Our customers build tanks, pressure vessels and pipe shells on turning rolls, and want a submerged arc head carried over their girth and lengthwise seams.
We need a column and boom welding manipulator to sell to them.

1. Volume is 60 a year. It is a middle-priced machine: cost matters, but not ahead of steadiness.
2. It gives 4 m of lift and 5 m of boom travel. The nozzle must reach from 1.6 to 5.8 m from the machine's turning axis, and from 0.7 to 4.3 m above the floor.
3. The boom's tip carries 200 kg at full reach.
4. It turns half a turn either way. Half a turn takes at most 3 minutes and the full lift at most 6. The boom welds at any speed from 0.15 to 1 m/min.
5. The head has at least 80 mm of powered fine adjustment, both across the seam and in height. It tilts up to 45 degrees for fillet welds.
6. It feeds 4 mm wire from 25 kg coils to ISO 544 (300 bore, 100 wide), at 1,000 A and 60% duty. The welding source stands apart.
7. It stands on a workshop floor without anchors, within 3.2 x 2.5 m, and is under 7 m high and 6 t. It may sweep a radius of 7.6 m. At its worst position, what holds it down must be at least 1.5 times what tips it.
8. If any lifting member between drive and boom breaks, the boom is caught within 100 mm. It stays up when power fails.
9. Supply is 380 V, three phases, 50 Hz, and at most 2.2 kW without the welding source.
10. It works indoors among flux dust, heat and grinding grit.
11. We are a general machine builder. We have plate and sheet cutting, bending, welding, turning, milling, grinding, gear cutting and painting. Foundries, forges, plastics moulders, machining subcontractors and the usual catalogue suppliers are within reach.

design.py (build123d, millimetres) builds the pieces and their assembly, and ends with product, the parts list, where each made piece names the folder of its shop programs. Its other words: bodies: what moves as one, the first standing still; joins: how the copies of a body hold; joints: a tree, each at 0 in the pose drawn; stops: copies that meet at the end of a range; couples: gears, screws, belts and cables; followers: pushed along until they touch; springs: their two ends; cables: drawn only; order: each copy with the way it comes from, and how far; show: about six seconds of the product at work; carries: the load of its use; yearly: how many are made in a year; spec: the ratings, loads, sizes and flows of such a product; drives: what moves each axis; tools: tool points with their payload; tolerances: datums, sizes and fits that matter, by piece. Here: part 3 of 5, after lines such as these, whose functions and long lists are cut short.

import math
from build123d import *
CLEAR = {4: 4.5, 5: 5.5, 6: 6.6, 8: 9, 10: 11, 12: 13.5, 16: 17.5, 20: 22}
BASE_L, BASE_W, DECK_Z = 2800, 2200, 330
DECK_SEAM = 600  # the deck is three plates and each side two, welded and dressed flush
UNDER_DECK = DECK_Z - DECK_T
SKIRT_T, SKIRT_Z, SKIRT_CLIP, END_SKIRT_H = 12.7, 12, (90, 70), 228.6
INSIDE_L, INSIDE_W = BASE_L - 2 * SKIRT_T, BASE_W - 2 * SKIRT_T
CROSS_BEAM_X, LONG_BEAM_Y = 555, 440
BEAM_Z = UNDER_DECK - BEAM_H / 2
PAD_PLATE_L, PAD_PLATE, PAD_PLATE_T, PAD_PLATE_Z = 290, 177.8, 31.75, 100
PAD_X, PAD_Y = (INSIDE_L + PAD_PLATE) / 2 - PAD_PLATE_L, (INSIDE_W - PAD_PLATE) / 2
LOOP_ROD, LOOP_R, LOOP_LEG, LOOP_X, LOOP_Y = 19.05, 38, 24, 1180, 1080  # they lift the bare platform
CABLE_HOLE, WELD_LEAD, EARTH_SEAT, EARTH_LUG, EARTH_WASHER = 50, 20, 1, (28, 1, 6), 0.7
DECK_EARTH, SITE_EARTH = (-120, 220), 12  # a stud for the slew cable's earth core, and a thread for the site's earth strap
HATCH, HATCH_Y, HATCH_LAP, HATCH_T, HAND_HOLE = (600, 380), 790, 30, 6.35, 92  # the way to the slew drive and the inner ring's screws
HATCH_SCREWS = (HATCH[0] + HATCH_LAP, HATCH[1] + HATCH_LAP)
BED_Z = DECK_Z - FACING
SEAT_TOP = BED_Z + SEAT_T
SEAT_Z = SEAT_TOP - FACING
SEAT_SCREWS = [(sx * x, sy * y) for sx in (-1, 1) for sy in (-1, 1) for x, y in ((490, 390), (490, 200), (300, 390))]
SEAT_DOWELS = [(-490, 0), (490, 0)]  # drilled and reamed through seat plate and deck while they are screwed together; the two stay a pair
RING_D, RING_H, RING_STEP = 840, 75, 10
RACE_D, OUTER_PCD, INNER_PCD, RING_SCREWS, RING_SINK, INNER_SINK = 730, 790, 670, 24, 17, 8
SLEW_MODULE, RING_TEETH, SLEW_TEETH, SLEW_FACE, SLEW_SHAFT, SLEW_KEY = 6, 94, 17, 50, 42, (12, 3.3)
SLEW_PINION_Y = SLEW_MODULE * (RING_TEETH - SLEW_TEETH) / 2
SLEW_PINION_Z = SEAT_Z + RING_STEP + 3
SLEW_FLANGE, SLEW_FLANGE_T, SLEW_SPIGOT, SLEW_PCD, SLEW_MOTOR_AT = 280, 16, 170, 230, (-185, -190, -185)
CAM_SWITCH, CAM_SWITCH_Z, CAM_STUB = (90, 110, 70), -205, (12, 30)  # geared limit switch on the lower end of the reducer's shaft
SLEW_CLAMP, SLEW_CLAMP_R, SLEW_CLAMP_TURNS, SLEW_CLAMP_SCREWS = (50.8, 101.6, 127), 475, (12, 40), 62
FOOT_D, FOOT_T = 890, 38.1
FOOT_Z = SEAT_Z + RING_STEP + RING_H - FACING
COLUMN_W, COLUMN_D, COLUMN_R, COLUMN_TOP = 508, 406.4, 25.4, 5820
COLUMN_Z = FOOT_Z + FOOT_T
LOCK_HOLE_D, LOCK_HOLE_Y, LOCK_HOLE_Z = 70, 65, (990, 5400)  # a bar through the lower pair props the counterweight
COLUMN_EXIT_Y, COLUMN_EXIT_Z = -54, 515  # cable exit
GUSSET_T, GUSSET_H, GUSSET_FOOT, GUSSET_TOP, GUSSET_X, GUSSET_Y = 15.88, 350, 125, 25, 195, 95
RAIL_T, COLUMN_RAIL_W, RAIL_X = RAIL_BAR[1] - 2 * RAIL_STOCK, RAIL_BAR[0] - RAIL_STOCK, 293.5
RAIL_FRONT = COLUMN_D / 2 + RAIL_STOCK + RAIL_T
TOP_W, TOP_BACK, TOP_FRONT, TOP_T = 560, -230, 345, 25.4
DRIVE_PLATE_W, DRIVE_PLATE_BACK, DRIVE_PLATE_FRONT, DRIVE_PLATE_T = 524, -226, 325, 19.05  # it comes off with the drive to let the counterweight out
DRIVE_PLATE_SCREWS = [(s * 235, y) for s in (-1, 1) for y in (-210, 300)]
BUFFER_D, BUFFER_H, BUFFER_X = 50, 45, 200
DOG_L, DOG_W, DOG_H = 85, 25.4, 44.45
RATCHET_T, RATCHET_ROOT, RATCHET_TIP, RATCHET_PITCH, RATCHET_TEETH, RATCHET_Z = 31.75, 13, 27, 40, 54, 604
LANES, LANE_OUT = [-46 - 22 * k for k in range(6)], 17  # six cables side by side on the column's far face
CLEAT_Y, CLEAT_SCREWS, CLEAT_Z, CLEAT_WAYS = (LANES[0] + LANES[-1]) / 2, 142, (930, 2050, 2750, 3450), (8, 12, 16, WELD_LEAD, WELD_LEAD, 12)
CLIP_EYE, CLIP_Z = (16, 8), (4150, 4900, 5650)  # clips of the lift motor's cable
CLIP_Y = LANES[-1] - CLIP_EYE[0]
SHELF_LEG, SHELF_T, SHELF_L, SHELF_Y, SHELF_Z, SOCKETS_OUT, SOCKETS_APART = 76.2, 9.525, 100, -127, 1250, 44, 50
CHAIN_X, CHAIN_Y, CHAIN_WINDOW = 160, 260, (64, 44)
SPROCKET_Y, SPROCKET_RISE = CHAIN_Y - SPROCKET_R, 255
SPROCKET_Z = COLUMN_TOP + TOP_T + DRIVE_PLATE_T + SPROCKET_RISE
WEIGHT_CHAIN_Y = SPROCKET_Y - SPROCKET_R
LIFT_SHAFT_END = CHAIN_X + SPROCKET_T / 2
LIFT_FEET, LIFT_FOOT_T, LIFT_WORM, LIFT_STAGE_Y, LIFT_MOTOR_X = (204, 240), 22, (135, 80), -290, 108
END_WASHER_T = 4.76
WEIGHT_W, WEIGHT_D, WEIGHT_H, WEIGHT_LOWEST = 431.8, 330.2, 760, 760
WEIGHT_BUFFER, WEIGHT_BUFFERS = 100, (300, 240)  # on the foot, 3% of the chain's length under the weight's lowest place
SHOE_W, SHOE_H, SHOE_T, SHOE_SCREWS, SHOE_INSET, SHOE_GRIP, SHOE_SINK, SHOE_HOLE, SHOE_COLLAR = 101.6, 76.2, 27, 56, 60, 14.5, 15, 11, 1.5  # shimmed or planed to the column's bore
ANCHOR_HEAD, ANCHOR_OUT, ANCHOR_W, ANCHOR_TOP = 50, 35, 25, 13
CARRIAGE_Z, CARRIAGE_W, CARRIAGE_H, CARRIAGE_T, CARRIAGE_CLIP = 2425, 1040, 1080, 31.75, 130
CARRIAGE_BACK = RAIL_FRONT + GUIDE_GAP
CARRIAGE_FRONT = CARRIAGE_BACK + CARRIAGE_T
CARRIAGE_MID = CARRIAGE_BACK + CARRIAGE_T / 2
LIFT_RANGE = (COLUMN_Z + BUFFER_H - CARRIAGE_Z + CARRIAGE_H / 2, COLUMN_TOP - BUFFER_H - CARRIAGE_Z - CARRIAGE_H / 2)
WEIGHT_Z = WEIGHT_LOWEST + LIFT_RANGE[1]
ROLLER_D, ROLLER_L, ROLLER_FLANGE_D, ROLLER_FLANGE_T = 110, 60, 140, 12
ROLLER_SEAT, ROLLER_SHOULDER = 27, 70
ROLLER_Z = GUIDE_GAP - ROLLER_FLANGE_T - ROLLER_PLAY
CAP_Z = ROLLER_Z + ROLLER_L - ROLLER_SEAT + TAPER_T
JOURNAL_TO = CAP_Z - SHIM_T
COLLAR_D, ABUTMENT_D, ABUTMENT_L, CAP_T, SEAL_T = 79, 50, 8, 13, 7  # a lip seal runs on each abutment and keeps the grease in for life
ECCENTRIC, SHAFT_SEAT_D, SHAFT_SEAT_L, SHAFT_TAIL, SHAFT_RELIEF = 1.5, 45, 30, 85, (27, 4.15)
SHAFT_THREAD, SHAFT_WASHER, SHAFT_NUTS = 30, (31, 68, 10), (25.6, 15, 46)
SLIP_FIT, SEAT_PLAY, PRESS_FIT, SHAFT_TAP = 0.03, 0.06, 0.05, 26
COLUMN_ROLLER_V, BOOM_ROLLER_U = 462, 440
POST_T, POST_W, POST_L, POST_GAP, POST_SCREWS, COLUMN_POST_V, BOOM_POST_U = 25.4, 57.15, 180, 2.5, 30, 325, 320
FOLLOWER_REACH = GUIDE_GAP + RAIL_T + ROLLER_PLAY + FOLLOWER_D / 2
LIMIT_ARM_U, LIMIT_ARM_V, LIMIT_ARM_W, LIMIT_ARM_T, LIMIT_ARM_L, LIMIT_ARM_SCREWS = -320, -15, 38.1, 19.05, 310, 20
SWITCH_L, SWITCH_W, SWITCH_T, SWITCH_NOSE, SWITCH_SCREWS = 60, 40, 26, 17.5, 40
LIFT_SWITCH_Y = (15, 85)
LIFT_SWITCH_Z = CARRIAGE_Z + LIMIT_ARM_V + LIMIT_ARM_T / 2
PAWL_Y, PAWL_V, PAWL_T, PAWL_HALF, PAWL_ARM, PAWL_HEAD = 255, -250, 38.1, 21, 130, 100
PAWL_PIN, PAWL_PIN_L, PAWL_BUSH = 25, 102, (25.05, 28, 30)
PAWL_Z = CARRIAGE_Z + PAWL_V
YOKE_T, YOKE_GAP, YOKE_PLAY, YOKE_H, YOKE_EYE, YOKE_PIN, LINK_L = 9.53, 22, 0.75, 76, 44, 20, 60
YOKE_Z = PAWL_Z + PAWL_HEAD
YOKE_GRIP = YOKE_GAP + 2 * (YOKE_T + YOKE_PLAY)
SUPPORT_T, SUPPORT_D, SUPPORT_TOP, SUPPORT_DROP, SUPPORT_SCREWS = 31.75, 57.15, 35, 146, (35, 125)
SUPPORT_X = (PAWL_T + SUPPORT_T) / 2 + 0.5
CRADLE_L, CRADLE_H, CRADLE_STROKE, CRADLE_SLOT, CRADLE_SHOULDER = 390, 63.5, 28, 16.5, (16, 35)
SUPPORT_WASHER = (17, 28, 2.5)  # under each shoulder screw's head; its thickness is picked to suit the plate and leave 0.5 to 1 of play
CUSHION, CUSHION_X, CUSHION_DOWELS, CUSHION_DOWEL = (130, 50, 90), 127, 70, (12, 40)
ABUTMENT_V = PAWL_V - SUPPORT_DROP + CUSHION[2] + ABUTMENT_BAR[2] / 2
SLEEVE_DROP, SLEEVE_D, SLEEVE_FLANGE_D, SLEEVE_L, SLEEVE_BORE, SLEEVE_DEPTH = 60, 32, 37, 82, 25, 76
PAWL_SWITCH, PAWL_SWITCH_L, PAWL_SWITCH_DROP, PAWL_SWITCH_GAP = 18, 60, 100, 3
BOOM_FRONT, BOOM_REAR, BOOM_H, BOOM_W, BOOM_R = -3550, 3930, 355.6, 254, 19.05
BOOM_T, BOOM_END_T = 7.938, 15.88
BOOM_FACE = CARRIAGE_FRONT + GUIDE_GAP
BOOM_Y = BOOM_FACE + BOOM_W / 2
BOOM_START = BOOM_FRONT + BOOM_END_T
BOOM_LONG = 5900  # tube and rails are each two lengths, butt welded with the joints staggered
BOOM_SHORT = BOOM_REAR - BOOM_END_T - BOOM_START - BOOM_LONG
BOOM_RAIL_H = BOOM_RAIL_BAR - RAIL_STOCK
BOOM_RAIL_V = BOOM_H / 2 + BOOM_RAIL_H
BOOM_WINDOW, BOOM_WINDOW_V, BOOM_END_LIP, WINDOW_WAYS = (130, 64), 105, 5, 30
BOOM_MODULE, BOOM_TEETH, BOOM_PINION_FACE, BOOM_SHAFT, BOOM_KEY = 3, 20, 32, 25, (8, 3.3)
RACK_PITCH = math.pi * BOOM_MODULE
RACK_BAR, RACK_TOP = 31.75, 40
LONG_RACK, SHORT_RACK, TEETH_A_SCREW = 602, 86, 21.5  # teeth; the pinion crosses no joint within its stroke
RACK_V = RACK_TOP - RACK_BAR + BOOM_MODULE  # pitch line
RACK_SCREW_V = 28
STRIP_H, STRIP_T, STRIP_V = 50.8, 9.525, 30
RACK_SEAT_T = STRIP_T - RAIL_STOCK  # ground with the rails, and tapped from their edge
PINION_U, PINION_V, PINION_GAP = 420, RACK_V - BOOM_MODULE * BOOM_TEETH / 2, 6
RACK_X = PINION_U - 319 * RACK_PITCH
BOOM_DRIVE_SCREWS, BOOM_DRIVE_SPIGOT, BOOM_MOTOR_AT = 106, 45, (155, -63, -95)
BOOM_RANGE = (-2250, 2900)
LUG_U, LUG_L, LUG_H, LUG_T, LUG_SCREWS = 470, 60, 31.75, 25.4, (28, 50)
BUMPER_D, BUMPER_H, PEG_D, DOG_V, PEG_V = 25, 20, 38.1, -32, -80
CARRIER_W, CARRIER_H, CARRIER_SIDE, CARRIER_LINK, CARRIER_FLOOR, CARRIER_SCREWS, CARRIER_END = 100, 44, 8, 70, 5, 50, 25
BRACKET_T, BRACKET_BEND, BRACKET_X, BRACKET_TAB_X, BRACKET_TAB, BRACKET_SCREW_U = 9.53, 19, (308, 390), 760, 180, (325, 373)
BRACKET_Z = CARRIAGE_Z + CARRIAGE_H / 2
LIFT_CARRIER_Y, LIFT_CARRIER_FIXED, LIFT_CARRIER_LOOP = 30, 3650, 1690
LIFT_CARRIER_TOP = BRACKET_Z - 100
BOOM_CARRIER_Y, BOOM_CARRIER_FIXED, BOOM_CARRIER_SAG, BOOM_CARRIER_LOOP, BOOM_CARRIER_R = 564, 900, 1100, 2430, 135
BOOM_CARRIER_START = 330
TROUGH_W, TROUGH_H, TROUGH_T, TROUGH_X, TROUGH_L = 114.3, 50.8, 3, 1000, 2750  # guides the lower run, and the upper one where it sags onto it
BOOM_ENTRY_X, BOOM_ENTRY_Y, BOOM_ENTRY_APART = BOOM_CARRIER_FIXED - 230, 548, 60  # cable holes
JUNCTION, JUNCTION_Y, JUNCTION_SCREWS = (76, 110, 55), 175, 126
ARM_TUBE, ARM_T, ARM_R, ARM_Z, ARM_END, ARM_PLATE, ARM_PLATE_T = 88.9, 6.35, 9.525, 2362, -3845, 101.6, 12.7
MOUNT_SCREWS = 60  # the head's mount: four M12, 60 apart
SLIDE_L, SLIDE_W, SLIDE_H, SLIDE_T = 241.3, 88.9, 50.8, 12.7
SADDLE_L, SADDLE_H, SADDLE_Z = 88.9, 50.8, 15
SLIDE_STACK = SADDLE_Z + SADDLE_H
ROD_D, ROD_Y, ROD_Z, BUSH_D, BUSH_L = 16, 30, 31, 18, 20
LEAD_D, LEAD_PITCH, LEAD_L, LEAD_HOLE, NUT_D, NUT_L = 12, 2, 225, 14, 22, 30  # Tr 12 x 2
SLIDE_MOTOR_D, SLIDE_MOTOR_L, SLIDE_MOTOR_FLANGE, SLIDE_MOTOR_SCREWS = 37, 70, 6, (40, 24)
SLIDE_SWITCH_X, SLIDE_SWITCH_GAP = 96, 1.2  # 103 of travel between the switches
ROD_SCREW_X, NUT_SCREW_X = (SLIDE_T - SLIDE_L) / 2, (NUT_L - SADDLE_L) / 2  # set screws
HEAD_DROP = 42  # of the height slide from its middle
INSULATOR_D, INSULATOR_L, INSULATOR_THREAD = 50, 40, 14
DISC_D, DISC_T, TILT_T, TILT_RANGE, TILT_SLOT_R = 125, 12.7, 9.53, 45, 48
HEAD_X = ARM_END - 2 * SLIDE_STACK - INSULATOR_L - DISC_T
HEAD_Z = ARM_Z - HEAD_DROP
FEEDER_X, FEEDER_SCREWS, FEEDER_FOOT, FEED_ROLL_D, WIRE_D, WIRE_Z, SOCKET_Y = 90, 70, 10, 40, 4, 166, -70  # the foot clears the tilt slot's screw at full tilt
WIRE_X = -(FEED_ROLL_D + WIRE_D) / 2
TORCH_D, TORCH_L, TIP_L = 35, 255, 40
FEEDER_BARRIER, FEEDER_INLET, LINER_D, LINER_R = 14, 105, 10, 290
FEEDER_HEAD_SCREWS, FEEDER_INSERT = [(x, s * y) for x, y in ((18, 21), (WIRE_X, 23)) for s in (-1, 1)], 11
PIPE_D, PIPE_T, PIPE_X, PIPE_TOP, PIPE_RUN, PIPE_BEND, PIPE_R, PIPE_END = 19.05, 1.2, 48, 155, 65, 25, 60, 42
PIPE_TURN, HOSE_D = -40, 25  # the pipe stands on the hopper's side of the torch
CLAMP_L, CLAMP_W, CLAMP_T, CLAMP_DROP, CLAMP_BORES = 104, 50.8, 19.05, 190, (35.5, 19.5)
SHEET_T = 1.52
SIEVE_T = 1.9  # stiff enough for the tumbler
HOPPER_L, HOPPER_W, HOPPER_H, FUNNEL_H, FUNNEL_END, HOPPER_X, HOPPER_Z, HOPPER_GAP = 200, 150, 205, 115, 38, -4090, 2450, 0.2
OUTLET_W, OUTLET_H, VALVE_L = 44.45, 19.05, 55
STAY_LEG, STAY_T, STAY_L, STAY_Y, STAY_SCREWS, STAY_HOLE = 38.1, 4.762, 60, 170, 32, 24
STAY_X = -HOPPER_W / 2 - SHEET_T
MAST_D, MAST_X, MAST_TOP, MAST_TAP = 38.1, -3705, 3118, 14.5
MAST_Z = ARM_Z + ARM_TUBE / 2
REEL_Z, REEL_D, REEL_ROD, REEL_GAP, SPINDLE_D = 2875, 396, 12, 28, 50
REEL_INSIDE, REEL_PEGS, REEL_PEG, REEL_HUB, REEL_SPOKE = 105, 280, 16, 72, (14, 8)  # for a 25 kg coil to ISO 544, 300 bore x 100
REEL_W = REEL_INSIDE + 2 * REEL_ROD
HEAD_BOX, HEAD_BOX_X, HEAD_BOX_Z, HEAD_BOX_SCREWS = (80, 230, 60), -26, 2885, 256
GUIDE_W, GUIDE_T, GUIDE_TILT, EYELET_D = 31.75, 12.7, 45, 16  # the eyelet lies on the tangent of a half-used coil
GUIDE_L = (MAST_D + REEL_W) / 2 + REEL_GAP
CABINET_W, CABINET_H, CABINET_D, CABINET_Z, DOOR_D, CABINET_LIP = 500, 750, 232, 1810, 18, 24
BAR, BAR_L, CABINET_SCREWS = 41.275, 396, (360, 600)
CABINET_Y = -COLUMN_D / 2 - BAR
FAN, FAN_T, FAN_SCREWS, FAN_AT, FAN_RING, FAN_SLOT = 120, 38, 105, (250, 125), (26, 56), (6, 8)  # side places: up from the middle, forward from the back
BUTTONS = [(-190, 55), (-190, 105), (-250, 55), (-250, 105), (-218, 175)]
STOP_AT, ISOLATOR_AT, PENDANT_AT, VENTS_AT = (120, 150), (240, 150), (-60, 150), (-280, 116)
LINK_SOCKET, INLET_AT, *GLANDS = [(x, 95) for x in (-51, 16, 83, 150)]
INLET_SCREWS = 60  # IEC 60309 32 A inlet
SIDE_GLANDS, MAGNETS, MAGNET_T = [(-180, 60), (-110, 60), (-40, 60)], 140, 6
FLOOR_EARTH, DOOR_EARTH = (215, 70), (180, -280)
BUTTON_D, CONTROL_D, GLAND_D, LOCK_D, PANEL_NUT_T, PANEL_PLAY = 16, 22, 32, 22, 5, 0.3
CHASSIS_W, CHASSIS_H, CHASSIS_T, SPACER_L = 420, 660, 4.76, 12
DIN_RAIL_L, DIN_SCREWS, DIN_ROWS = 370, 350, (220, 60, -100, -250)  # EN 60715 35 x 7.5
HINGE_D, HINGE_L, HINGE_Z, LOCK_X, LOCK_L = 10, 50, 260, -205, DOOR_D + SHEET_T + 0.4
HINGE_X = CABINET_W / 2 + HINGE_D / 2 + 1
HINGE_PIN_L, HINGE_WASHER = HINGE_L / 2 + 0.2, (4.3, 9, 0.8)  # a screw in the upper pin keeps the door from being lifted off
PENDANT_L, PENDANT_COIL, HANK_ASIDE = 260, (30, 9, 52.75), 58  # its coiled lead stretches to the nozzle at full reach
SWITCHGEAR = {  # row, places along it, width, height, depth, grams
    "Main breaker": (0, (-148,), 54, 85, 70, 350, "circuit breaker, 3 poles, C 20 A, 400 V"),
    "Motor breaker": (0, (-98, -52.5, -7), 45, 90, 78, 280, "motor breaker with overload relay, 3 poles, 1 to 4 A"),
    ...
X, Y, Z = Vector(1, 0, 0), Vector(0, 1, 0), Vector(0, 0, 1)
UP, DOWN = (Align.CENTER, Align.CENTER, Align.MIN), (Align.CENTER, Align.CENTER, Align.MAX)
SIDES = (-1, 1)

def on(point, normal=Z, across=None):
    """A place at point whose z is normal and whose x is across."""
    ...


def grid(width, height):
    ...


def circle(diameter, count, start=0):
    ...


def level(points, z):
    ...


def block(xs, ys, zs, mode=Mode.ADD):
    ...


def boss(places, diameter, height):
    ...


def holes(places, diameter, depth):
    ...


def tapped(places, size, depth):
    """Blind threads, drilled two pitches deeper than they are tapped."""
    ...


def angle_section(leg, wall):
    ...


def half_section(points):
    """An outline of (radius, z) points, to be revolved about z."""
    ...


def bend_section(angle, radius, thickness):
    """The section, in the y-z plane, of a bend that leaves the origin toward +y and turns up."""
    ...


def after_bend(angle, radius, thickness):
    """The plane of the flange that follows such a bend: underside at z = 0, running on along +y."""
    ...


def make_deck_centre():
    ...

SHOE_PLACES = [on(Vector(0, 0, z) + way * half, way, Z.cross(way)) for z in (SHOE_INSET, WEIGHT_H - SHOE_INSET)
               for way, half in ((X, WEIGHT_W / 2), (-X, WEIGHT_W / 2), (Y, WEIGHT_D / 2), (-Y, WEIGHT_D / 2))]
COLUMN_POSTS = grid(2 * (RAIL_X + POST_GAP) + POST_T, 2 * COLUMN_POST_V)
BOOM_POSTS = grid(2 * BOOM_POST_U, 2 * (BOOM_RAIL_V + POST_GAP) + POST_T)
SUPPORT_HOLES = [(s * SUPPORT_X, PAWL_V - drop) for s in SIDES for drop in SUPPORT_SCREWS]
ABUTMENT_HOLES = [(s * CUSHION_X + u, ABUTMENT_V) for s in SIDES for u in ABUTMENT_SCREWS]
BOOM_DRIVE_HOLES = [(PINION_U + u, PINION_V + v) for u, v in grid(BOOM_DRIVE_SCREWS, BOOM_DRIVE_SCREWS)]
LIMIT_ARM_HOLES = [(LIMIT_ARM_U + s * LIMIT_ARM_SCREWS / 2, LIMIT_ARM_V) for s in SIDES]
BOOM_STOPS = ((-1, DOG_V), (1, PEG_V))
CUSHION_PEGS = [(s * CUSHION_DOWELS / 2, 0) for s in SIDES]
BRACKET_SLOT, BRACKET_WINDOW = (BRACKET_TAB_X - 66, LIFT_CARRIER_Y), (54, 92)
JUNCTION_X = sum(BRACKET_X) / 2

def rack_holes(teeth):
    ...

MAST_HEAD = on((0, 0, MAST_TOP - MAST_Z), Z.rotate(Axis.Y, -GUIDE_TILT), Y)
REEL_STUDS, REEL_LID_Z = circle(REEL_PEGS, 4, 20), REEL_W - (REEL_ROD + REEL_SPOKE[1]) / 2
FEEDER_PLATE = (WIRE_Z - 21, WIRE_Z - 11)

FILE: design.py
CLAMP_ENDS = (TORCH_D / 2 + 14, TORCH_D / 2 + 14 - CLAMP_L)


def make_pipe_clamp():
    with BuildPart() as clamp:
        block(CLAMP_ENDS, (-CLAMP_W / 2, CLAMP_W / 2), (-CLAMP_T / 2, CLAMP_T / 2))
        holes([on((CLAMP_ENDS[0], 0, 0), X)], 8, CLAMP_ENDS[0])
        holes([on((CLAMP_ENDS[1], 0, 0), -X)], 8, -PIPE_X - CLAMP_ENDS[1])
        holes([(0, 0, CLAMP_T / 2)], CLAMP_BORES[0], CLAMP_T)
        holes([(-PIPE_X, 0, CLAMP_T / 2)], CLAMP_BORES[1], CLAMP_T)
    return clamp.part


def hopper_sizes(width, depth):
    """Of a hopper wall: its bend angle, the bend's setback, and the outline of its funnel part beyond the bend."""
    angle = math.degrees(math.atan2((depth - FUNNEL_END) / 2, FUNNEL_H))
    setback = SHEET_T * math.tan(math.radians(angle / 2))
    slant = FUNNEL_H / math.cos(math.radians(angle)) - setback
    top, bottom = width / 2 - HOPPER_GAP, FUNNEL_END / 2 - HOPPER_GAP
    return angle, setback, [(top, 0), (bottom, slant), (-bottom, slant), (-top, 0)]


def make_hopper_wall(width, depth):
    """The upright part runs to -y from the knee, and the inside is +z."""
    angle, setback, funnel = hopper_sizes(width, depth)
    half = funnel[0][0]
    with BuildPart() as wall:
        block((-half, half), (-HOPPER_H, -setback), (0, SHEET_T))
        extrude(Pos(0, -setback) * bend_section(angle, SHEET_T, SHEET_T), half, both=True)
        with BuildSketch(Pos(0, -setback) * after_bend(angle, SHEET_T, SHEET_T)):
            Polygon(*funnel, align=None)
        extrude(amount=SHEET_T)
    return wall.part


def make_hopper_top():
    with BuildPart() as top:
        with BuildSketch():
            RectangleRounded(HOPPER_L + 12, HOPPER_W + 12, 4)
            with GridLocations(0, 9, 1, 11):
                SlotOverall(HOPPER_L - 60, 5, mode=Mode.SUBTRACT)  # the flux is poured in through this sieve
        extrude(amount=SIEVE_T)
    return top.part


def make_hopper_outlet():
    with BuildPart() as outlet:
        Box(OUTLET_W, OUTLET_W, OUTLET_H, align=DOWN)
        holes([(0, 0)], 20, OUTLET_H)
    return outlet.part


def make_flux_valve():
    with BuildPart() as valve:
        Cylinder(10, 14, align=UP)
        with BuildSketch():
            RegularPolygon(13.5, 6, major_radius=False)
        extrude(amount=-30)
        Cylinder(PIPE_D / 2, VALVE_L, align=DOWN)
        boss([on((0, 13, -15), Y)], 14, 9)
        block((-5, 5), (20, 24), (-34, -8))
        holes([(0, 0, 14)], 14, VALVE_L + 14)
    return valve.part


def make_hopper_stay():
    with BuildPart() as stay:
        extrude(angle_section(STAY_LEG, STAY_T), STAY_L / 2, both=True)
        holes([on((STAY_HOLE, 0, s * STAY_SCREWS / 2), -Y) for s in SIDES], CLEAR[6], STAY_T)
    return stay.part


# ================================================================ cabinet: x across, y up, z forward from its back
def side_place(side, at):
    """A place on the outside of the cabinet's left (-1) or right (1) wall."""
    return on((side * CABINET_W / 2, *at), side * X)


def left_wall_openings():
    """Fan and buttons, about the wall's back edge: x forward, y up."""
    with BuildSketch() as openings:
        with Locations(FAN_AT[::-1]):
            for radius in range(FAN_RING[1], FAN_RING[0], -FAN_SLOT[1]):  # slots that no finger passes
                Circle(radius)
                Circle(radius - FAN_SLOT[0], mode=Mode.SUBTRACT)
            with PolarLocations(0, 2, angular_range=180):
                Rectangle(FAN, 6, mode=Mode.SUBTRACT)
            with GridLocations(FAN_SCREWS, FAN_SCREWS, 2, 2):
                Circle(CLEAR[4] / 2)
        with Locations(*[at[::-1] for at in BUTTONS]):
            Circle((BUTTON_D + PANEL_PLAY) / 2)
    return openings.sketch


def right_wall_openings():
    with BuildSketch() as openings:
        with Locations(STOP_AT[::-1], ISOLATOR_AT[::-1]):
            Circle((CONTROL_D + PANEL_PLAY) / 2)
        with Locations(*[at[::-1] for at in SIDE_GLANDS]):
            Circle((GLAND_D + PANEL_PLAY) / 2)
        with Locations(VENTS_AT[::-1]):
            with GridLocations(0, 11, 1, 12):
                SlotOverall(160, 6)
    return openings.sketch


def make_cabinet_shell():
    half, lip = CABINET_W / 2, CABINET_W / 2 - CABINET_LIP
    with BuildPart() as shell:
        with BuildSketch(Plane.XZ):
            with Locations((0, CABINET_D / 2)):
                RectangleRounded(CABINET_W, CABINET_D, 2 * SHEET_T)
                RectangleRounded(CABINET_W - 2 * SHEET_T, CABINET_D - 2 * SHEET_T, SHEET_T, mode=Mode.SUBTRACT)
            with Locations((0, CABINET_D)):
                Rectangle(2 * lip, 10, mode=Mode.SUBTRACT)
        extrude(amount=CABINET_H / 2, both=True)
        for side, openings in ((-1, left_wall_openings()), (1, right_wall_openings())):
            extrude(on((side * half, 0, 0), -X, Z) * openings, 2 * SHEET_T, both=True, mode=Mode.SUBTRACT)
        holes(level(grid(*CABINET_SCREWS), SHEET_T), CLEAR[8], SHEET_T)
    return shell.part


def make_cabinet_panel(glands=()):
    """Roof or floor, welded flush inside the shell; y runs forward from the back."""
    with BuildPart() as panel:
        with BuildSketch():
            with Locations((0, CABINET_D / 2)):
                RectangleRounded(CABINET_W - 2 * SHEET_T - 0.2, CABINET_D - 2 * SHEET_T - 0.2, SHEET_T)
        extrude(amount=SHEET_T)
        if glands:
            holes(level(glands, SHEET_T), GLAND_D + PANEL_PLAY, SHEET_T)
            with Locations((*INLET_AT, SHEET_T)):
                holes([(0, 0)], CABLE_HOLE, SHEET_T)
                holes(grid(INLET_SCREWS, INLET_SCREWS), CLEAR[5], SHEET_T)
    return panel.part


DOOR_FLAT = (CABINET_W - 4 * SHEET_T, CABINET_H - 4 * SHEET_T)
DOOR_RELIEF = 1


def make_cabinet_door():
    """Its face lies at z = 0, with the rim toward +z."""
    width, height = DOOR_FLAT
    with BuildPart() as door:
        Box(width, height, SHEET_T, align=UP)
        for turn, length, reach in ((0, width, height), (90, height, width), (180, width, height), (270, height, width)):
            root, half = Rot(0, 0, turn) * Pos(0, reach / 2), length / 2 - DOOR_RELIEF
            extrude(root * bend_section(90, SHEET_T, SHEET_T), half, both=True)
            with Locations(root * after_bend(90, SHEET_T, SHEET_T)):
                block((-half, half), (0, DOOR_D - 2 * SHEET_T), (0, SHEET_T))
        holes([(LOCK_X, 0, SHEET_T)], LOCK_D + PANEL_PLAY, SHEET_T)
    return door.part


def make_cabinet_bar():
    with BuildPart() as bar:
        Box(BAR_L, BAR, BAR, align=DOWN)
        tapped([(s * CABINET_SCREWS[0] / 2, 0) for s in SIDES], 8, 17)
    return bar.part


def make_chassis():
    with BuildPart() as chassis:
        with BuildSketch():
            RectangleRounded(CHASSIS_W, CHASSIS_H, 5)
        extrude(amount=CHASSIS_T)
        holes(level(grid(*CABINET_SCREWS), CHASSIS_T), CLEAR[8], CHASSIS_T)
        holes([(s * DIN_SCREWS / 2, y, CHASSIS_T) for y in DIN_ROWS for s in SIDES], 4, CHASSIS_T)
    return chassis.part


def make_din_rail():
    half = [(13.5, 0), (13.5, 6.5), (17.5, 6.5), (17.5, 7.5), (12.5, 7.5), (12.5, 1)]
    with BuildPart() as rail:
        with BuildSketch(Plane.YZ):
            Polygon(*half, *[(-y, z) for y, z in reversed(half)], align=None)
        extrude(amount=DIN_RAIL_L / 2, both=True)
        holes([(s * DIN_SCREWS / 2, 0, 1) for s in SIDES], CLEAR[4], 1)
    return rail.part


def make_switchgear(name):
    """A unit that clips on the top-hat rail, with a row of terminals above and below its front."""
    width, height, depth = SWITCHGEAR[name][2:5]
    ways = max(round(width / 16), 1)
    with BuildPart() as unit:
        block((-width / 2, width / 2), (-height / 2, height / 2), (3, 0.75 * depth))
        block((-width / 2, width / 2), (14 - height / 2, height / 2 - 14), (3, depth))
        block((-width, width), (-17.5, 17.5), (6.5, 7.5), Mode.SUBTRACT)
        block((-width, width), (-16.9, 16.9), (0, 7.5), Mode.SUBTRACT)  # the catches
        holes([((k + 0.5 - ways / 2) * width / ways, s * (height / 2 - 7), 0.75 * depth) for k in range(ways) for s in SIDES], 6, 5)
    return unit.part


def make_panel_fitting(size, head, height, depth, bore=0):
    """Buttons, switches, glands and the lock's barrel: a head on the panel at z = 0 and a threaded neck behind it."""
    with BuildPart() as fitting:
        Cylinder(size / 2, depth, align=DOWN)
        Cylinder(head / 2, height, align=UP)
        fillet(fitting.edges().sort_by(Axis.Z)[-1], height / 4)
        if bore:
            holes([(0, 0, height)], bore, height + depth)
    return fitting.part


def make_stop_button():
    """Its contact block is drawn as round as its neck"""
    with BuildPart() as button:
        revolve(half_section([(0, -45), (CONTROL_D / 2, -45), (CONTROL_D / 2, 0), (15, 0), (15, 10), (10, 10), (10, 20), (20, 20), (20, 28), (12, 33), (0, 34)]), Axis.Z)
    return button.part


def make_isolator():
    """Its switch block is drawn as round as its neck"""
    with BuildPart() as isolator:
        Cylinder(CONTROL_D / 2, 45, align=DOWN)
        Box(64, 64, 8, align=UP)
        Cylinder(24, 16, align=UP)
        Box(54, 12, 32, align=UP)
    return isolator.part


def make_fan():
    with BuildPart() as fan:
        with BuildSketch():
            RectangleRounded(FAN, FAN, 6)
            Circle(FAN_RING[1] + 1, mode=Mode.SUBTRACT)
            Circle(FAN_RING[0])
            with PolarLocations(42, 7):
                Rectangle(36, 14, rotation=20)
        extrude(amount=FAN_T)
        holes([on(p, -Z) for p in grid(FAN_SCREWS, FAN_SCREWS)], 4, 14)
    return fan.part


def make_hinge_half(pin):
    """Half of a weld-on hinge; its wing lies toward -x and -y."""
    with BuildPart() as half:
        Cylinder(HINGE_D / 2, HINGE_L / 2, align=UP)
        block((CABINET_W / 2 - HINGE_X, -2), (-12, -2), (0, HINGE_L / 2))
        if pin:
            Cylinder(3, HINGE_PIN_L, align=DOWN)
            holes([on((0, 0, -HINGE_PIN_L), -Z)], 4, 10)
        else:
            holes([on((0, 0, 0), -Z)], 6.1, HINGE_L / 2)
    return half.part


def make_lock_spindle():
    with BuildPart() as spindle:
        Cylinder(6, LOCK_L + 0.1, align=DOWN)
        Cylinder(6, 4, align=UP)
        boss([(0, 0, 4)], 20, 3)
        block((-4, 4), (-4, 4), (7, 13))
        block((-4, 4), (-4, 4), (-LOCK_L - 3, -LOCK_L))
        holes([on((0, 0, -LOCK_L - 3), -Z)], 5, 12)
    return spindle.part


def make_lock_tongue():
    with BuildPart() as tongue:
        with BuildSketch():
            with Locations((-13, 0)):
                SlotOverall(46, 20)
            Rectangle(8.1, 8.1, mode=Mode.SUBTRACT)
        extrude(amount=-3)
    return tongue.part


def make_pendant():
    with BuildPart() as pendant:
        Box(PENDANT_L, 70, 55, align=UP)
        fillet(pendant.edges().filter_by(Axis.Z), 12)
        with Locations((-52, 0, 55)):
            with GridLocations(23, 30, 6, 2):
                Cylinder(9, 6, align=UP)
        block((22, 54), (-26, 26), (55, 57))  # display
        boss([(71, s * 16, 55) for s in SIDES], 20, 14)  # knobs for travel speed and wire speed
        boss([(106, 0, 55)], 36, 22)  # stop button
        boss([on((-PENDANT_L / 2, 0, 28), -X)], 22, 20)
        holes([on((s * MAGNETS / 2, 0, 0), -Z) for s in SIDES], 6, 12)
    return pendant.part


def make_pot_magnet():
    with BuildPart() as magnet:
        Cylinder(21.5, MAGNET_T, align=UP)
        Cylinder(3, MAGNET_T + 10, align=UP)
    return magnet.part


# ================================================================ where the copies stand
def back(u, v, across=X):
    """A place on the carriage plate's face toward the column."""
    return on((u, CARRIAGE_BACK, CARRIAGE_Z + v), -Y, across)


def front(u, v, across=X):
    """A place on its face toward the boom."""
    return on((u, CARRIAGE_FRONT, CARRIAGE_Z + v), Y, across)


def boom_face(x, v, out=0):
    return on((x, BOOM_FACE - out, CARRIAGE_Z + v), -Y)


def raised(places, z):
    return [place * Pos(0, 0, z) for place in places]


def spread(places, points, z=0):
    return [place * Pos(x, y, z) for place in places for x, y in points]


def pair(spacing):
    return [(s * spacing / 2, 0) for s in SIDES]


FLOOR, FLIP = [Location()], Rot(180, 0, 0)
CORNERS = [(a, b) for a in SIDES for b in SIDES]
MOUNT = grid(MOUNT_SCREWS, MOUNT_SCREWS)
HATCH_COVER = Pos(0, HATCH_Y, DECK_Z)
SLEW_CLAMPS = [Rot(0, 0, turn) * Pos(SLEW_CLAMP_R, 0, SEAT_TOP) for turn in SLEW_CLAMP_TURNS]
TOMMY_SCREWS = [Rot(0, 0, turn) * on((FOOT_D / 2, 0, FOOT_Z + FOOT_T / 2), X) for turn in SLEW_CLAMP_TURNS]
WELD_SOCKETS = [on((COLUMN_W / 2 + SOCKETS_OUT, SHELF_Y - s * SOCKETS_APART / 2, SHELF_Z - SHELF_T), -Z) for s in SIDES]

DRIVE_PLATE = Pos(0, 0, COLUMN_TOP + TOP_T)
SLEW_DRIVE = Pos(0, SLEW_PINION_Y, UNDER_DECK)
SLEW_PINION = on((0, SLEW_PINION_Y, SLEW_PINION_Z), Z, Y)
LIFT_DRIVE = Pos(0, SPROCKET_Y, SPROCKET_Z)
SPROCKETS = [on((s * LIFT_SHAFT_END, SPROCKET_Y, SPROCKET_Z), s * X, Z) for s in SIDES]
SHOES = [Pos(0, 0, WEIGHT_Z) * place for place in SHOE_PLACES]
WEIGHT_TOP = [Pos(s * CHAIN_X, WEIGHT_CHAIN_Y, WEIGHT_Z + WEIGHT_H) for s in SIDES]
YOKE_PINS = [on((k * CHAIN_X, CHAIN_Y - YOKE_GRIP / 2, YOKE_Z), -Y) for k in (-1, 1, 0)]
ANCHOR_LINKS = [Pos(s * CHAIN_X, CHAIN_Y, YOKE_Z) for s in SIDES]
CHAIN_ENDS = raised(WEIGHT_TOP, ANCHOR_OUT + ANCHOR_HEAD - ANCHOR_TOP) + raised(ANCHOR_LINKS, LINK_L)
CRADLE = Pos(0, CARRIAGE_BACK - SUPPORT_D / 2, PAWL_Z - SUPPORT_DROP)
CUSHIONS = spread([CRADLE], pair(2 * CUSHION_X))
PAWL_SENSOR = on((0, PAWL_Y + PAWL_HALF + PAWL_SWITCH_GAP, PAWL_Z - PAWL_SWITCH_DROP), -Y)
GUSSET_ROOTS = [(Vector(a * COLUMN_W / 2, b * GUSSET_Y, COLUMN_Z), a * X) for a, b in CORNERS] + [(Vector(s * GUSSET_X, -COLUMN_D / 2, COLUMN_Z), -Y) for s in SIDES]
CLIPS = [on((COLUMN_W / 2, CLIP_Y, z), X) for z in CLIP_Z]
CLEATS = [on((COLUMN_W / 2, CLEAT_Y, z), X) for z in CLEAT_Z]
ROLLERS = [back(a * (RAIL_X + ROLLER_D / 2), b * COLUMN_ROLLER_V, b * Z) for a, b in CORNERS] + [front(a * (BOOM_ROLLER_U - ECCENTRIC), b * (BOOM_RAIL_V + ROLLER_D / 2), a * X) for a, b in CORNERS]
BEARINGS = [roller * Pos(0, 0, ROLLER_Z + ROLLER_SEAT) * FLIP for roller in ROLLERS] + raised(ROLLERS, ROLLER_Z + ROLLER_L - ROLLER_SEAT)
SHAFT_TAILS = [roller * Pos(ECCENTRIC, 0, -CARRIAGE_T) * FLIP for roller in ROLLERS]
POSTS = [back(u, v, -math.copysign(1, u) * X) for u, v in COLUMN_POSTS] + [front(u, v, -math.copysign(1, v) * Z) for u, v in BOOM_POSTS]
FOLLOWERS = [post * on((POST_T / 2, 0, FOLLOWER_REACH), X) for post in POSTS]
SLEEVE = on((0, PAWL_Y + PAWL_HALF, PAWL_Z - SLEEVE_DROP), -Y)
BOOM_DRIVE = on((PINION_U, CARRIAGE_BACK, CARRIAGE_Z + PINION_V), Y)
BOOM_PINION = front(PINION_U, PINION_V, Z) * Pos(0, 0, PINION_GAP)
LUGS = [front(s * LUG_U, v, s * X) for s, v in BOOM_STOPS]
LIFT_SWITCHES = [on((LIMIT_ARM_U, y, LIFT_SWITCH_Z), Z, -Y) for y in LIFT_SWITCH_Y]
BOOM_SWITCHES = [on((s * CARRIAGE_W / 2, CARRIAGE_MID, CARRIAGE_Z + v), s * X, -s * Z) for s, v in BOOM_STOPS]
JUNCTION_BOX = Pos(JUNCTION_X, JUNCTION_Y, BRACKET_Z + BRACKET_T)
CARRIER_ENDS = [on((COLUMN_W / 2, LIFT_CARRIER_Y, LIFT_CARRIER_FIXED - CARRIER_END), X, -Y), on((BRACKET_TAB_X, LIFT_CARRIER_Y, LIFT_CARRIER_TOP - CARRIER_END), -X, Y),
                on((BOOM_CARRIER_START + CARRIER_END, BOOM_CARRIER_Y, BRACKET_Z + BRACKET_T), Z, -Y), on((BOOM_CARRIER_FIXED + CARRIER_END, BOOM_CARRIER_Y, CARRIAGE_Z + BOOM_H / 2), Z, -Y)]
BOOM_RAILS = [on((BOOM_START, BOOM_FACE + RAIL_T / 2, CARRIAGE_Z + s * (BOOM_RAIL_V - BOOM_RAIL_H / 2)), X, s * Y) for s in SIDES]
RACK_JOINT = RACK_X + LONG_RACK * RACK_PITCH
RACKS = [boom_face(x, RACK_V, RACK_SEAT_T) for x in (RACK_X, RACK_JOINT)]
SPINDLE = on((MAST_X, BOOM_Y + MAST_D / 2, REEL_Z), Y)
HEAD_BOX_PLACE = on((MAST_X, BOOM_Y - MAST_D / 2, HEAD_BOX_Z), -Y)
WIRE_GUIDE = Pos(MAST_X, BOOM_Y, MAST_Z) * MAST_HEAD
REEL = SPINDLE * Pos(0, 0, REEL_GAP + 0.05)
SLIDES = [on((ARM_END, BOOM_Y, ARM_Z), -X, Y), on((ARM_END - SLIDE_STACK, BOOM_Y, ARM_Z), -X, Z)]
SADDLES = [SLIDES[0] * Pos(0, 0, SADDLE_Z), SLIDES[1] * Pos(-HEAD_DROP, 0, SADDLE_Z)]
SADDLE_ENDS = [[saddle * on((s * SADDLE_L / 2, 0, ROD_Z - SADDLE_Z), -s * X) for s in SIDES] for saddle in SADDLES]
SLIDE_MOTORS = [slide * on((SLIDE_L / 2, 0, ROD_Z), X) for slide in SLIDES]
HEAD = on((HEAD_X, BOOM_Y, HEAD_Z), -X, -Y)
FEEDER = HEAD * Pos(FEEDER_X, 0, TILT_T)
TORCH = FEEDER * on((WIRE_X, SOCKET_Y, WIRE_Z), Y)
FLUX_SIDE = TORCH * Rot(0, 0, PIPE_TURN)
HOPPER = Vector(HOPPER_X, BOOM_Y, HOPPER_Z)
OUTLET = Pos(HOPPER - Z * (FUNNEL_H + SHEET_T * math.sin(math.radians(hopper_sizes(HOPPER_W, HOPPER_L)[0]))))
CABINET = on((0, CABINET_Y, CABINET_Z), -Y)
CABINET_FLOOR = CABINET * on((0, SHEET_T - CABINET_H / 2, 0), -Y)
CHASSIS = CABINET * Pos(0, 0, SHEET_T + SPACER_L)
DIN_RAILS = [CHASSIS * Pos(0, y, CHASSIS_T) for y in DIN_ROWS]
BUTTON_PLACES = [CABINET * side_place(-1, at) for at in BUTTONS]
CONTROLS = [CABINET * side_place(1, at) for at in (STOP_AT, ISOLATOR_AT)]
GLAND_PLACES = spread([CABINET_FLOOR], GLANDS, SHEET_T) + [CABINET * side_place(1, at) for at in SIDE_GLANDS]
LINK_PLACES = spread([CABINET_FLOOR], [LINK_SOCKET], SHEET_T)
INLET = CABINET_FLOOR * Pos(*INLET_AT, SHEET_T)
HINGE_TOP = CABINET * on((HINGE_X, HINGE_Z + HINGE_PIN_L, CABINET_D), Y)
PENDANT = CABINET * side_place(1, PENDANT_AT)
LOCK = CABINET * Pos(LOCK_X, 0, CABINET_D + DOOR_D)
EARTHS = [on((-CROSS_BEAM_X, *DECK_EARTH), X), CABINET_FLOOR * Pos(*FLOOR_EARTH) * FLIP * Rot(0, 0, 180), CABINET * on((*DOOR_EARTH, CABINET_D + DOOR_D - SHEET_T), -Z, -Y)]
behind_panel = lambda places: [place * Pos(0, 0, -SHEET_T) * FLIP for place in places]

AT = {
    # platform
    "Deck centre": [Pos(0, 0, UNDER_DECK)],
    "Deck end": [on((s * (BASE_L / 2 + DECK_SEAM) / 2, 0, UNDER_DECK), Z, s * X) for s in SIDES],
    "Side skirt": [on((0, b * (BASE_W - SKIRT_T) / 2 + a * SKIRT_T / 2, SKIRT_Z), -a * Y, a * X) for a, b in CORNERS],
    "Front skirt": [on((-INSIDE_L / 2, 0, UNDER_DECK - END_SKIRT_H / 2), -X)],
    "Rear skirt": [on((INSIDE_L / 2, 0, UNDER_DECK - END_SKIRT_H / 2), X)],
    "Cross beam": [on((s * CROSS_BEAM_X, 0, BEAM_Z), Y, s * Z) for s in SIDES],
    "Long beam": [on((0, s * LONG_BEAM_Y, BEAM_Z), X, -s * Z) for s in SIDES],
    "Pad plate": [on((a * PAD_X, b * PAD_Y, PAD_PLATE_Z), Z, a * X) for a, b in CORNERS],
    "Levelling pad": spread(FLOOR, grid(2 * PAD_X, 2 * PAD_Y)),
    "Pad nut": [on((x, y, PAD_PLATE_Z), -Z) for x, y in grid(2 * PAD_X, 2 * PAD_Y)],
    "Lifting loop": spread(FLOOR, grid(2 * LOOP_X, 2 * LOOP_Y), DECK_Z),
    "Hatch cover": [HATCH_COVER],
    "Hatch screw": spread([HATCH_COVER], grid(*HATCH_SCREWS), HATCH_T),
    "Earth stud": EARTHS,
    "Earth lug": raised(EARTHS, EARTH_SEAT),
    "Earth lock washer": raised(EARTHS, EARTH_SEAT + EARTH_LUG[1]),
    "Earth nut": raised(EARTHS, EARTH_SEAT + EARTH_LUG[1] + EARTH_WASHER),
    # slew
    "Seat plate": [Pos(0, 0, BED_Z)],
    "Seat screw": spread(FLOOR, SEAT_SCREWS, SEAT_TOP),
    "Seat dowel": spread(FLOOR, SEAT_DOWELS, SEAT_TOP - 40),
    "Outer ring": [Pos(0, 0, SEAT_Z)],
    "Inner ring": [Pos(0, 0, SEAT_Z)],
    "Outer ring screw": spread(FLOOR, circle(OUTER_PCD, RING_SCREWS), SEAT_Z + RING_H - RING_SINK),
    "Inner ring screw": [on((x, y, SEAT_Z + RING_STEP + INNER_SINK), -Z) for x, y in circle(INNER_PCD, RING_SCREWS)],
    "Slew clamp": SLEW_CLAMPS,
    "Slew clamp screw": [clamp * Pos(0, s * SLEW_CLAMP_SCREWS / 2, SLEW_CLAMP[2]) for clamp in SLEW_CLAMPS for s in SIDES],
    "Tommy screw": TOMMY_SCREWS,
    "Slew switch": raised([SLEW_DRIVE], CAM_SWITCH_Z),
    "Slew reducer": [SLEW_DRIVE],
    "Slew motor": [SLEW_DRIVE * on(SLEW_MOTOR_AT, Y, Z)],
    "Slew shaft": [SLEW_DRIVE * Rot(0, 0, 90)],
    "Slew drive screw": spread([SLEW_DRIVE * FLIP], circle(SLEW_PCD, 4, 45), SLEW_FLANGE_T),
    "Slew pinion": [SLEW_PINION],
    "Slew pinion washer": raised([SLEW_PINION], SLEW_FACE),
    "Slew pinion screw": raised([SLEW_PINION], SLEW_FACE + END_WASHER_T),
    # column
    "Foot flange": [Pos(0, 0, FOOT_Z)],
    "Column tube": [Pos(0, 0, COLUMN_Z)],
    "Column rail": [on((-RAIL_X, RAIL_FRONT, COLUMN_TOP), -Z, -X), Pos(RAIL_X, RAIL_FRONT, COLUMN_Z)],
    "Gusset": [on(root - way.cross(Z) * (GUSSET_T / 2), way.cross(Z), way) for root, way in GUSSET_ROOTS],
    "Top plate": [Pos(0, 0, COLUMN_TOP)],
    "Drive plate": [DRIVE_PLATE],
    "Drive plate screw": spread([DRIVE_PLATE], DRIVE_PLATE_SCREWS, DRIVE_PLATE_T),
    "Weight buffer": spread(FLOOR, grid(*WEIGHT_BUFFERS), COLUMN_Z),
    "Grommet": [on((COLUMN_W / 2, COLUMN_EXIT_Y, COLUMN_EXIT_Z), X)],
    "Foot grommet": [Pos(0, 0, COLUMN_Z)],
    "Socket shelf": [on((COLUMN_W / 2, SHELF_Y, SHELF_Z), Y)],
    "Welding socket": WELD_SOCKETS,
    "Ratchet strip": [on((RATCHET_T / 2, COLUMN_D / 2, RATCHET_Z + k * RATCHET_TEETH * RATCHET_PITCH), -X, Z) for k in range(2)],
    "Limit dog": [on((-COLUMN_W / 2, y, LIFT_SWITCH_Z + SWITCH_T / 2 + end), -X, Z) for y, end in zip(LIFT_SWITCH_Y, LIFT_RANGE)]
    + [boom_face(-LUG_U - BUMPER_H - BOOM_RANGE[1] - DOG_L / 2, DOG_V)],
    "Lift buffer": [on((s * BUFFER_X, CARRIAGE_MID, z), way) for z, way in ((COLUMN_Z, Z), (COLUMN_TOP, -Z)) for s in SIDES],
    "Hole plug": [on((s * COLUMN_W / 2, LOCK_HOLE_Y, LOCK_HOLE_Z[0]), s * X) for s in SIDES],
    "Cable clip": CLIPS,
    "Clip screw": raised(CLIPS, 2),
    "Cable cleat": CLEATS,
    "Cleat screw": spread(CLEATS, pair(CLEAT_SCREWS), 2 * LANE_OUT),
    # lift
    "Lift reducer": [LIFT_DRIVE],
    "Lift motor": [LIFT_DRIVE * on((LIFT_MOTOR_X, LIFT_STAGE_Y, LIFT_WORM[1] - LIFT_WORM[0]), -X, -Y)],
    "Lift shaft": [LIFT_DRIVE * on((0, 0, 0), X, Z)],
    "Lift drive screw": spread([LIFT_DRIVE], grid(*LIFT_FEET), LIFT_FOOT_T - SPROCKET_RISE),
    "Sprocket": SPROCKETS,
    "Sprocket washer": SPROCKETS,
    "Sprocket screw": raised(SPROCKETS, END_WASHER_T),
    "Counterweight": [Pos(0, 0, WEIGHT_Z)],
    "Guide shoe": SHOES,
    "Shoe sleeve": spread(SHOES, pair(SHOE_SCREWS)),
    "Shoe screw": spread(SHOES, pair(SHOE_SCREWS), SHOE_GRIP + SHOE_COLLAR),
    "Chain anchor": raised(WEIGHT_TOP, ANCHOR_OUT),
    "Anchor nut": WEIGHT_TOP,
    "Anchor link": ANCHOR_LINKS,
    "Lift chain": CHAIN_ENDS,
    # carriage
    "Carriage plate": [on((0, CARRIAGE_FRONT, CARRIAGE_Z), -Y)],
    "Eccentric shaft": ROLLERS,
    "Guide roller": raised(ROLLERS, ROLLER_Z),
    "Bearing cup": BEARINGS,
    "Bearing cone": BEARINGS,
    "Roller seal": [roller * Pos(0, 0, ROLLER_Z) * FLIP for roller in ROLLERS] + raised(ROLLERS, ROLLER_Z + ROLLER_L),
    "Bearing shim": raised(ROLLERS, JOURNAL_TO),
    "Roller cap": raised(ROLLERS, CAP_Z),
    "Roller cap screw": raised(ROLLERS, CAP_Z + CAP_T),
    "Shaft washer": SHAFT_TAILS,
    "Shaft nut": raised(SHAFT_TAILS, SHAFT_WASHER[2]),
    "Shaft lock nut": raised(SHAFT_TAILS, SHAFT_WASHER[2] + SHAFT_NUTS[0]),
    "Roller post": POSTS,
    "Post screw": [post * on((0, s * POST_SCREWS / 2, -CARRIAGE_T), -Z) for post in POSTS for s in SIDES],
    "Follower stud": FOLLOWERS,
    "Follower ring": FOLLOWERS,
    "Follower nut": [follower * Pos(0, 0, -POST_T) * FLIP for follower in FOLLOWERS],
    "Limit arm": [back(LIMIT_ARM_U, LIMIT_ARM_V)],
    "Limit arm screw": [front(u, v) for u, v in LIMIT_ARM_HOLES],
    "Limit switch": LIFT_SWITCHES + BOOM_SWITCHES,
    "Switch screw": spread(LIFT_SWITCHES + BOOM_SWITCHES, pair(SWITCH_SCREWS), SWITCH_T),
    "Stop lug": LUGS,
    "Lug screw": spread(LUGS, [(-back_off, 0) for back_off in LUG_SCREWS], LUG_T),
    "Boom buffer": [lug * on((0, 0, LUG_T / 2), X) for lug in LUGS],
    "Pawl": [on((-PAWL_T / 2, PAWL_Y, PAWL_Z), X)],
    "Pawl bush": [on((-PAWL_BUSH[2] / 2, PAWL_Y, PAWL_Z), X)],
    "Chain yoke": [on((0, CHAIN_Y + s * (YOKE_GAP / 2 + YOKE_PLAY), YOKE_Z), s * Y) for s in SIDES],
    "Yoke pin": YOKE_PINS,
    "Yoke clip": [pin * Pos(0, 0, -YOKE_GRIP) * FLIP for pin in YOKE_PINS],
    "Cradle beam": [CRADLE],
    "Buffer dowel": spread(CUSHIONS, CUSHION_PEGS, -CUSHION_DOWEL[1] / 2),
    "Arrester buffer": CUSHIONS,
    "Buffer abutment": [back(s * CUSHION_X, ABUTMENT_V) for s in SIDES],
    "Abutment screw": [front(u, v) for u, v in ABUTMENT_HOLES],
    "Pawl switch": [PAWL_SENSOR],
    "Pawl switch nut": [front(0, PAWL_V - PAWL_SWITCH_DROP)],
    "Pawl support": [back(s * SUPPORT_X, PAWL_V) for s in SIDES],
    "Support screw": raised([front(u, v) for u, v in SUPPORT_HOLES], CRADLE_SHOULDER[1] - CARRIAGE_T),
    "Support washer": raised([front(u, v) for u, v in SUPPORT_HOLES], CRADLE_SHOULDER[1] - CARRIAGE_T - SUPPORT_WASHER[2]),
    "Pawl pin": [on((-PAWL_PIN_L / 2, PAWL_Y, PAWL_Z), X)],
    "Pin screw": [Pos(s * SUPPORT_X, PAWL_Y, PAWL_Z + (PAWL_PIN - SLIP_FIT) / 2 + 16) for s in SIDES],
    "Plunger sleeve": [SLEEVE],
    "Plunger": [SLEEVE],
    "Pawl spring": raised([SLEEVE], -SLEEVE_DEPTH),
    "Boom reducer": [BOOM_DRIVE],
    "Boom motor": [BOOM_DRIVE * on(BOOM_MOTOR_AT, -X, -Z)],
    "Boom shaft": [BOOM_PINION * Pos(0, 0, -PINION_GAP - CARRIAGE_T)],
    "Boom drive screw": [front(u, v) for u, v in BOOM_DRIVE_HOLES],
    "Boom pinion": [BOOM_PINION],
    "Boom pinion washer": raised([BOOM_PINION], BOOM_PINION_FACE),
    "Boom pinion screw": raised([BOOM_PINION], BOOM_PINION_FACE + END_WASHER_T),
    "Carrier bracket": [Pos(0, 0, BRACKET_Z)],
    "Bracket screw": [Pos(u, CARRIAGE_MID, BRACKET_Z + BRACKET_T) for u in BRACKET_SCREW_U],
    "Junction box": [JUNCTION_BOX],
    "Bracket grommet": [Pos(*BRACKET_SLOT, BRACKET_Z + BRACKET_T)],
    "Box screw": spread([JUNCTION_BOX * Rot(0, 0, 90)], pair(JUNCTION_SCREWS), 4) + spread([HEAD_BOX_PLACE * Rot(0, 0, 90)], pair(HEAD_BOX_SCREWS), 4),
    "Carrier run": CARRIER_ENDS[:3],
    "Carrier end": CARRIER_ENDS[3:],
    "Carrier screw": spread(CARRIER_ENDS, pair(CARRIER_SCREWS), CARRIER_FLOOR),
    # boom
    "Front boom tube": [on((BOOM_START, BOOM_Y, CARRIAGE_Z), X)],
    "Rear boom tube": [on((BOOM_START + BOOM_LONG, BOOM_Y, CARRIAGE_Z), X)],
    "Short boom rail": BOOM_RAILS,
    "Long boom rail": raised(BOOM_RAILS, BOOM_SHORT),
    "Boom end": [on((x, BOOM_Y, CARRIAGE_Z), X) for x in (BOOM_FRONT, BOOM_REAR - BOOM_END_T)],
    "Front strip": [boom_face(BOOM_START, STRIP_V)],
    "Long rack seat": [boom_face(RACK_X, STRIP_V)],
    "Short rack seat": [boom_face(RACK_JOINT, STRIP_V)],
    "Long rack": RACKS[:1],
    "Short rack": RACKS[1:],
    "Rack screw": spread(RACKS[:1], [(x, RACK_SCREW_V - RACK_V) for x in rack_holes(LONG_RACK + SHORT_RACK)], RACK_BAR),
    "Stop peg": [boom_face(LUG_U + BUMPER_H - BOOM_RANGE[0] + PEG_D / 2, PEG_V)],
    "Boom grommet": [Pos(BOOM_ENTRY_X, BOOM_ENTRY_Y + s * BOOM_ENTRY_APART / 2, CARRIAGE_Z + BOOM_H / 2) for s in SIDES],
    "Window grommet": [on((BOOM_FRONT, BOOM_Y, CARRIAGE_Z + BOOM_WINDOW_V), -X)],
    "Carrier trough": [on((TROUGH_X, BOOM_CARRIER_Y, CARRIAGE_Z + BOOM_H / 2), X)],
    "Head arm": [on((BOOM_FRONT, BOOM_Y, ARM_Z), -X, -Y)],
    "Arm plate": [on((ARM_END, BOOM_Y, ARM_Z), X)],
    "Reel post": [Pos(MAST_X, BOOM_Y, MAST_Z)],
    "Wire guide": [WIRE_GUIDE],
    "Wire guide screw": raised([WIRE_GUIDE], GUIDE_T),
    "Wire eyelet": [WIRE_GUIDE * Pos(GUIDE_L, 0) * FLIP],
    "Head box": [HEAD_BOX_PLACE],
    "Reel spindle": [SPINDLE],
    "Reel spider": [REEL],
    "Reel flange": [REEL],
    "Reel nut": spread([REEL], REEL_STUDS, REEL_LID_Z + REEL_SPOKE[1]),
    "Reel rim": [REEL * Pos(0, 0, z) for z in (REEL_ROD / 2, REEL_W - REEL_ROD / 2)],
    # slides and head
    "Slide frame": SLIDES,
    "Mount screw": spread(SLIDES, MOUNT, SLIDE_T) + spread([HEAD], MOUNT),
    "Slide switch": spread(SLIDES, pair(2 * SLIDE_SWITCH_X), SADDLE_Z - SLIDE_SWITCH_GAP),
    "Slide switch nut": spread([slide * FLIP for slide in SLIDES], pair(2 * SLIDE_SWITCH_X)),
    "Saddle": SADDLES,
    "Saddle bush": spread([end for ends in SADDLE_ENDS for end in ends], pair(2 * ROD_Y)),
    "Lead nut": [ends[0] for ends in SADDLE_ENDS],
    "Guide rod": spread([slide * on((-SLIDE_L / 2, 0, ROD_Z), X) for slide in SLIDES], pair(2 * ROD_Y)),
    "Rod screw": spread(SLIDES, [(ROD_SCREW_X, s * ROD_Y) for s in SIDES], ROD_Z + ROD_D / 2 + 10),
    "Nut screw": spread(SADDLES, [(NUT_SCREW_X, 0)], ROD_Z - SADDLE_Z + NUT_D / 2 + 16),
    "Slide motor": SLIDE_MOTORS,
    "Lead screw": SLIDE_MOTORS,
    "Slide motor screw": spread(SLIDE_MOTORS, grid(*SLIDE_MOTOR_SCREWS), SLIDE_MOTOR_FLANGE),
    "Insulator stud": spread([HEAD], MOUNT, 12.5 - DISC_T - INSULATOR_L),
    "Insulator": spread([HEAD], MOUNT, -DISC_T - INSULATOR_L),
    "Tilt disc": raised([HEAD], -DISC_T),
    "Tilt plate": [HEAD],
    "Tilt washer": raised([HEAD], TILT_T),
    "Tilt screw": raised([HEAD], TILT_T + 2.5),
    "Tilt stop screw": [HEAD * Pos(0, -TILT_SLOT_R, TILT_T)],
    "Wire feeder": [FEEDER],
    "Feeder insulator": raised([FEEDER], FEEDER_PLATE[0] - FEEDER_BARRIER),
    "Feeder head": [FEEDER],
    "Feeder screw": spread([FEEDER], FEEDER_HEAD_SCREWS, FEEDER_PLATE[1]),
    "Feed roll": [FEEDER],
    "Head screw": spread([FEEDER], grid(FEEDER_SCREWS, FEEDER_SCREWS), FEEDER_FOOT),
    "Stay screw": [HEAD * Pos(STAY_X - STAY_HOLE, STAY_Y + s * STAY_SCREWS / 2, TILT_T + STAY_T) for s in SIDES],
    "Contact tube": [TORCH],
    "Contact tip": raised([TORCH], -TORCH_L),
    "Pipe clamp": raised([FLUX_SIDE], -CLAMP_DROP),
    "Clamp screw": [FLUX_SIDE * on((TORCH_D / 2 + 16, 0, -CLAMP_DROP), X), FLUX_SIDE * on((-PIPE_X - PIPE_D / 2 - 16, 0, -CLAMP_DROP), -X)],
    "Flux pipe": [FLUX_SIDE * Pos(-PIPE_X, 0, -PIPE_TOP)],
    "Hopper side": [on(HOPPER + s * Y * (HOPPER_W / 2 + SHEET_T), -s * Y, -s * X) for s in SIDES],
    "Hopper end": [on(HOPPER + s * X * (HOPPER_L / 2 + SHEET_T), -s * X, s * Y) for s in SIDES],
    "Hopper top": [Pos(HOPPER + Z * HOPPER_H)],
    "Hopper outlet": [OUTLET],
    "Hopper stay": [HEAD * on((STAY_X, STAY_Y, TILT_T), Y, -X)],
    "Flux valve": raised([OUTLET], -OUTLET_H),
    # cabinet
    "Cabinet bar": [CABINET * Pos(0, s * CABINET_SCREWS[1] / 2) for s in SIDES],
    "Cabinet shell": [CABINET],
    "Cabinet roof": [CABINET * on((0, CABINET_H / 2, 0), -Y)],
    "Cabinet floor": [CABINET_FLOOR],
    "Cabinet door": [CABINET * on((0, 0, CABINET_D + DOOR_D), -Z)],
    "Hinge pin half": [CABINET * on((HINGE_X, s * HINGE_Z, CABINET_D), -Y) for s in SIDES],
    "Hinge socket half": [CABINET * on((HINGE_X, s * HINGE_Z, CABINET_D), Y) for s in SIDES],
    "Hinge washer": [HINGE_TOP],
    "Hinge screw": raised([HINGE_TOP], HINGE_WASHER[2]),
    "Lock barrel": [LOCK],
    "Lock spindle": [LOCK],
    "Lock tongue": raised([LOCK], -LOCK_L - 0.1),
    "Lock screw": [LOCK * Pos(0, 0, -LOCK_L - 3.1) * FLIP],

    "Chassis spacer": spread([CABINET], grid(*CABINET_SCREWS), SHEET_T),
    "Chassis": [CHASSIS],
    "Cabinet screw": spread([CHASSIS], grid(*CABINET_SCREWS), CHASSIS_T),
    "Top-hat rail": DIN_RAILS,
    "Rail screw": spread(DIN_RAILS, pair(DIN_SCREWS), 1),
    **{name: [DIN_RAILS[row] * Pos(x, 0) for x in along] for name, (row, along, *_) in SWITCHGEAR.items()},
    "Fan": behind_panel([CABINET * side_place(-1, FAN_AT)]),
    "Fan screw": spread([CABINET * side_place(-1, FAN_AT)], grid(FAN_SCREWS, FAN_SCREWS)),
    "Push button": BUTTON_PLACES,
    "Button nut": behind_panel(BUTTON_PLACES),
    "Stop button": CONTROLS[:1],
    "Isolator": CONTROLS[1:],
    "Panel nut": behind_panel(CONTROLS + [LOCK]),
    "Cable gland": GLAND_PLACES,
    "Link socket": LINK_PLACES,
    "Supply inlet": [INLET],
    "Inlet screw": spread([INLET], grid(INLET_SCREWS, INLET_SCREWS), 6),
    "Inlet nut": behind_panel(spread([INLET], grid(INLET_SCREWS, INLET_SCREWS))),
    "Gland nut": behind_panel(GLAND_PLACES + LINK_PLACES),
    "Pendant": raised([PENDANT], MAGNET_T),
    "Pot magnet": spread([PENDANT], pair(MAGNETS)),
}


def placed(name, piece):
    return [place * piece for place in AT[name]]


if __name__ == "__main__":
    assembly = Compound(children=[
        *placed("Deck centre", make_deck_centre()),  # Deck centre
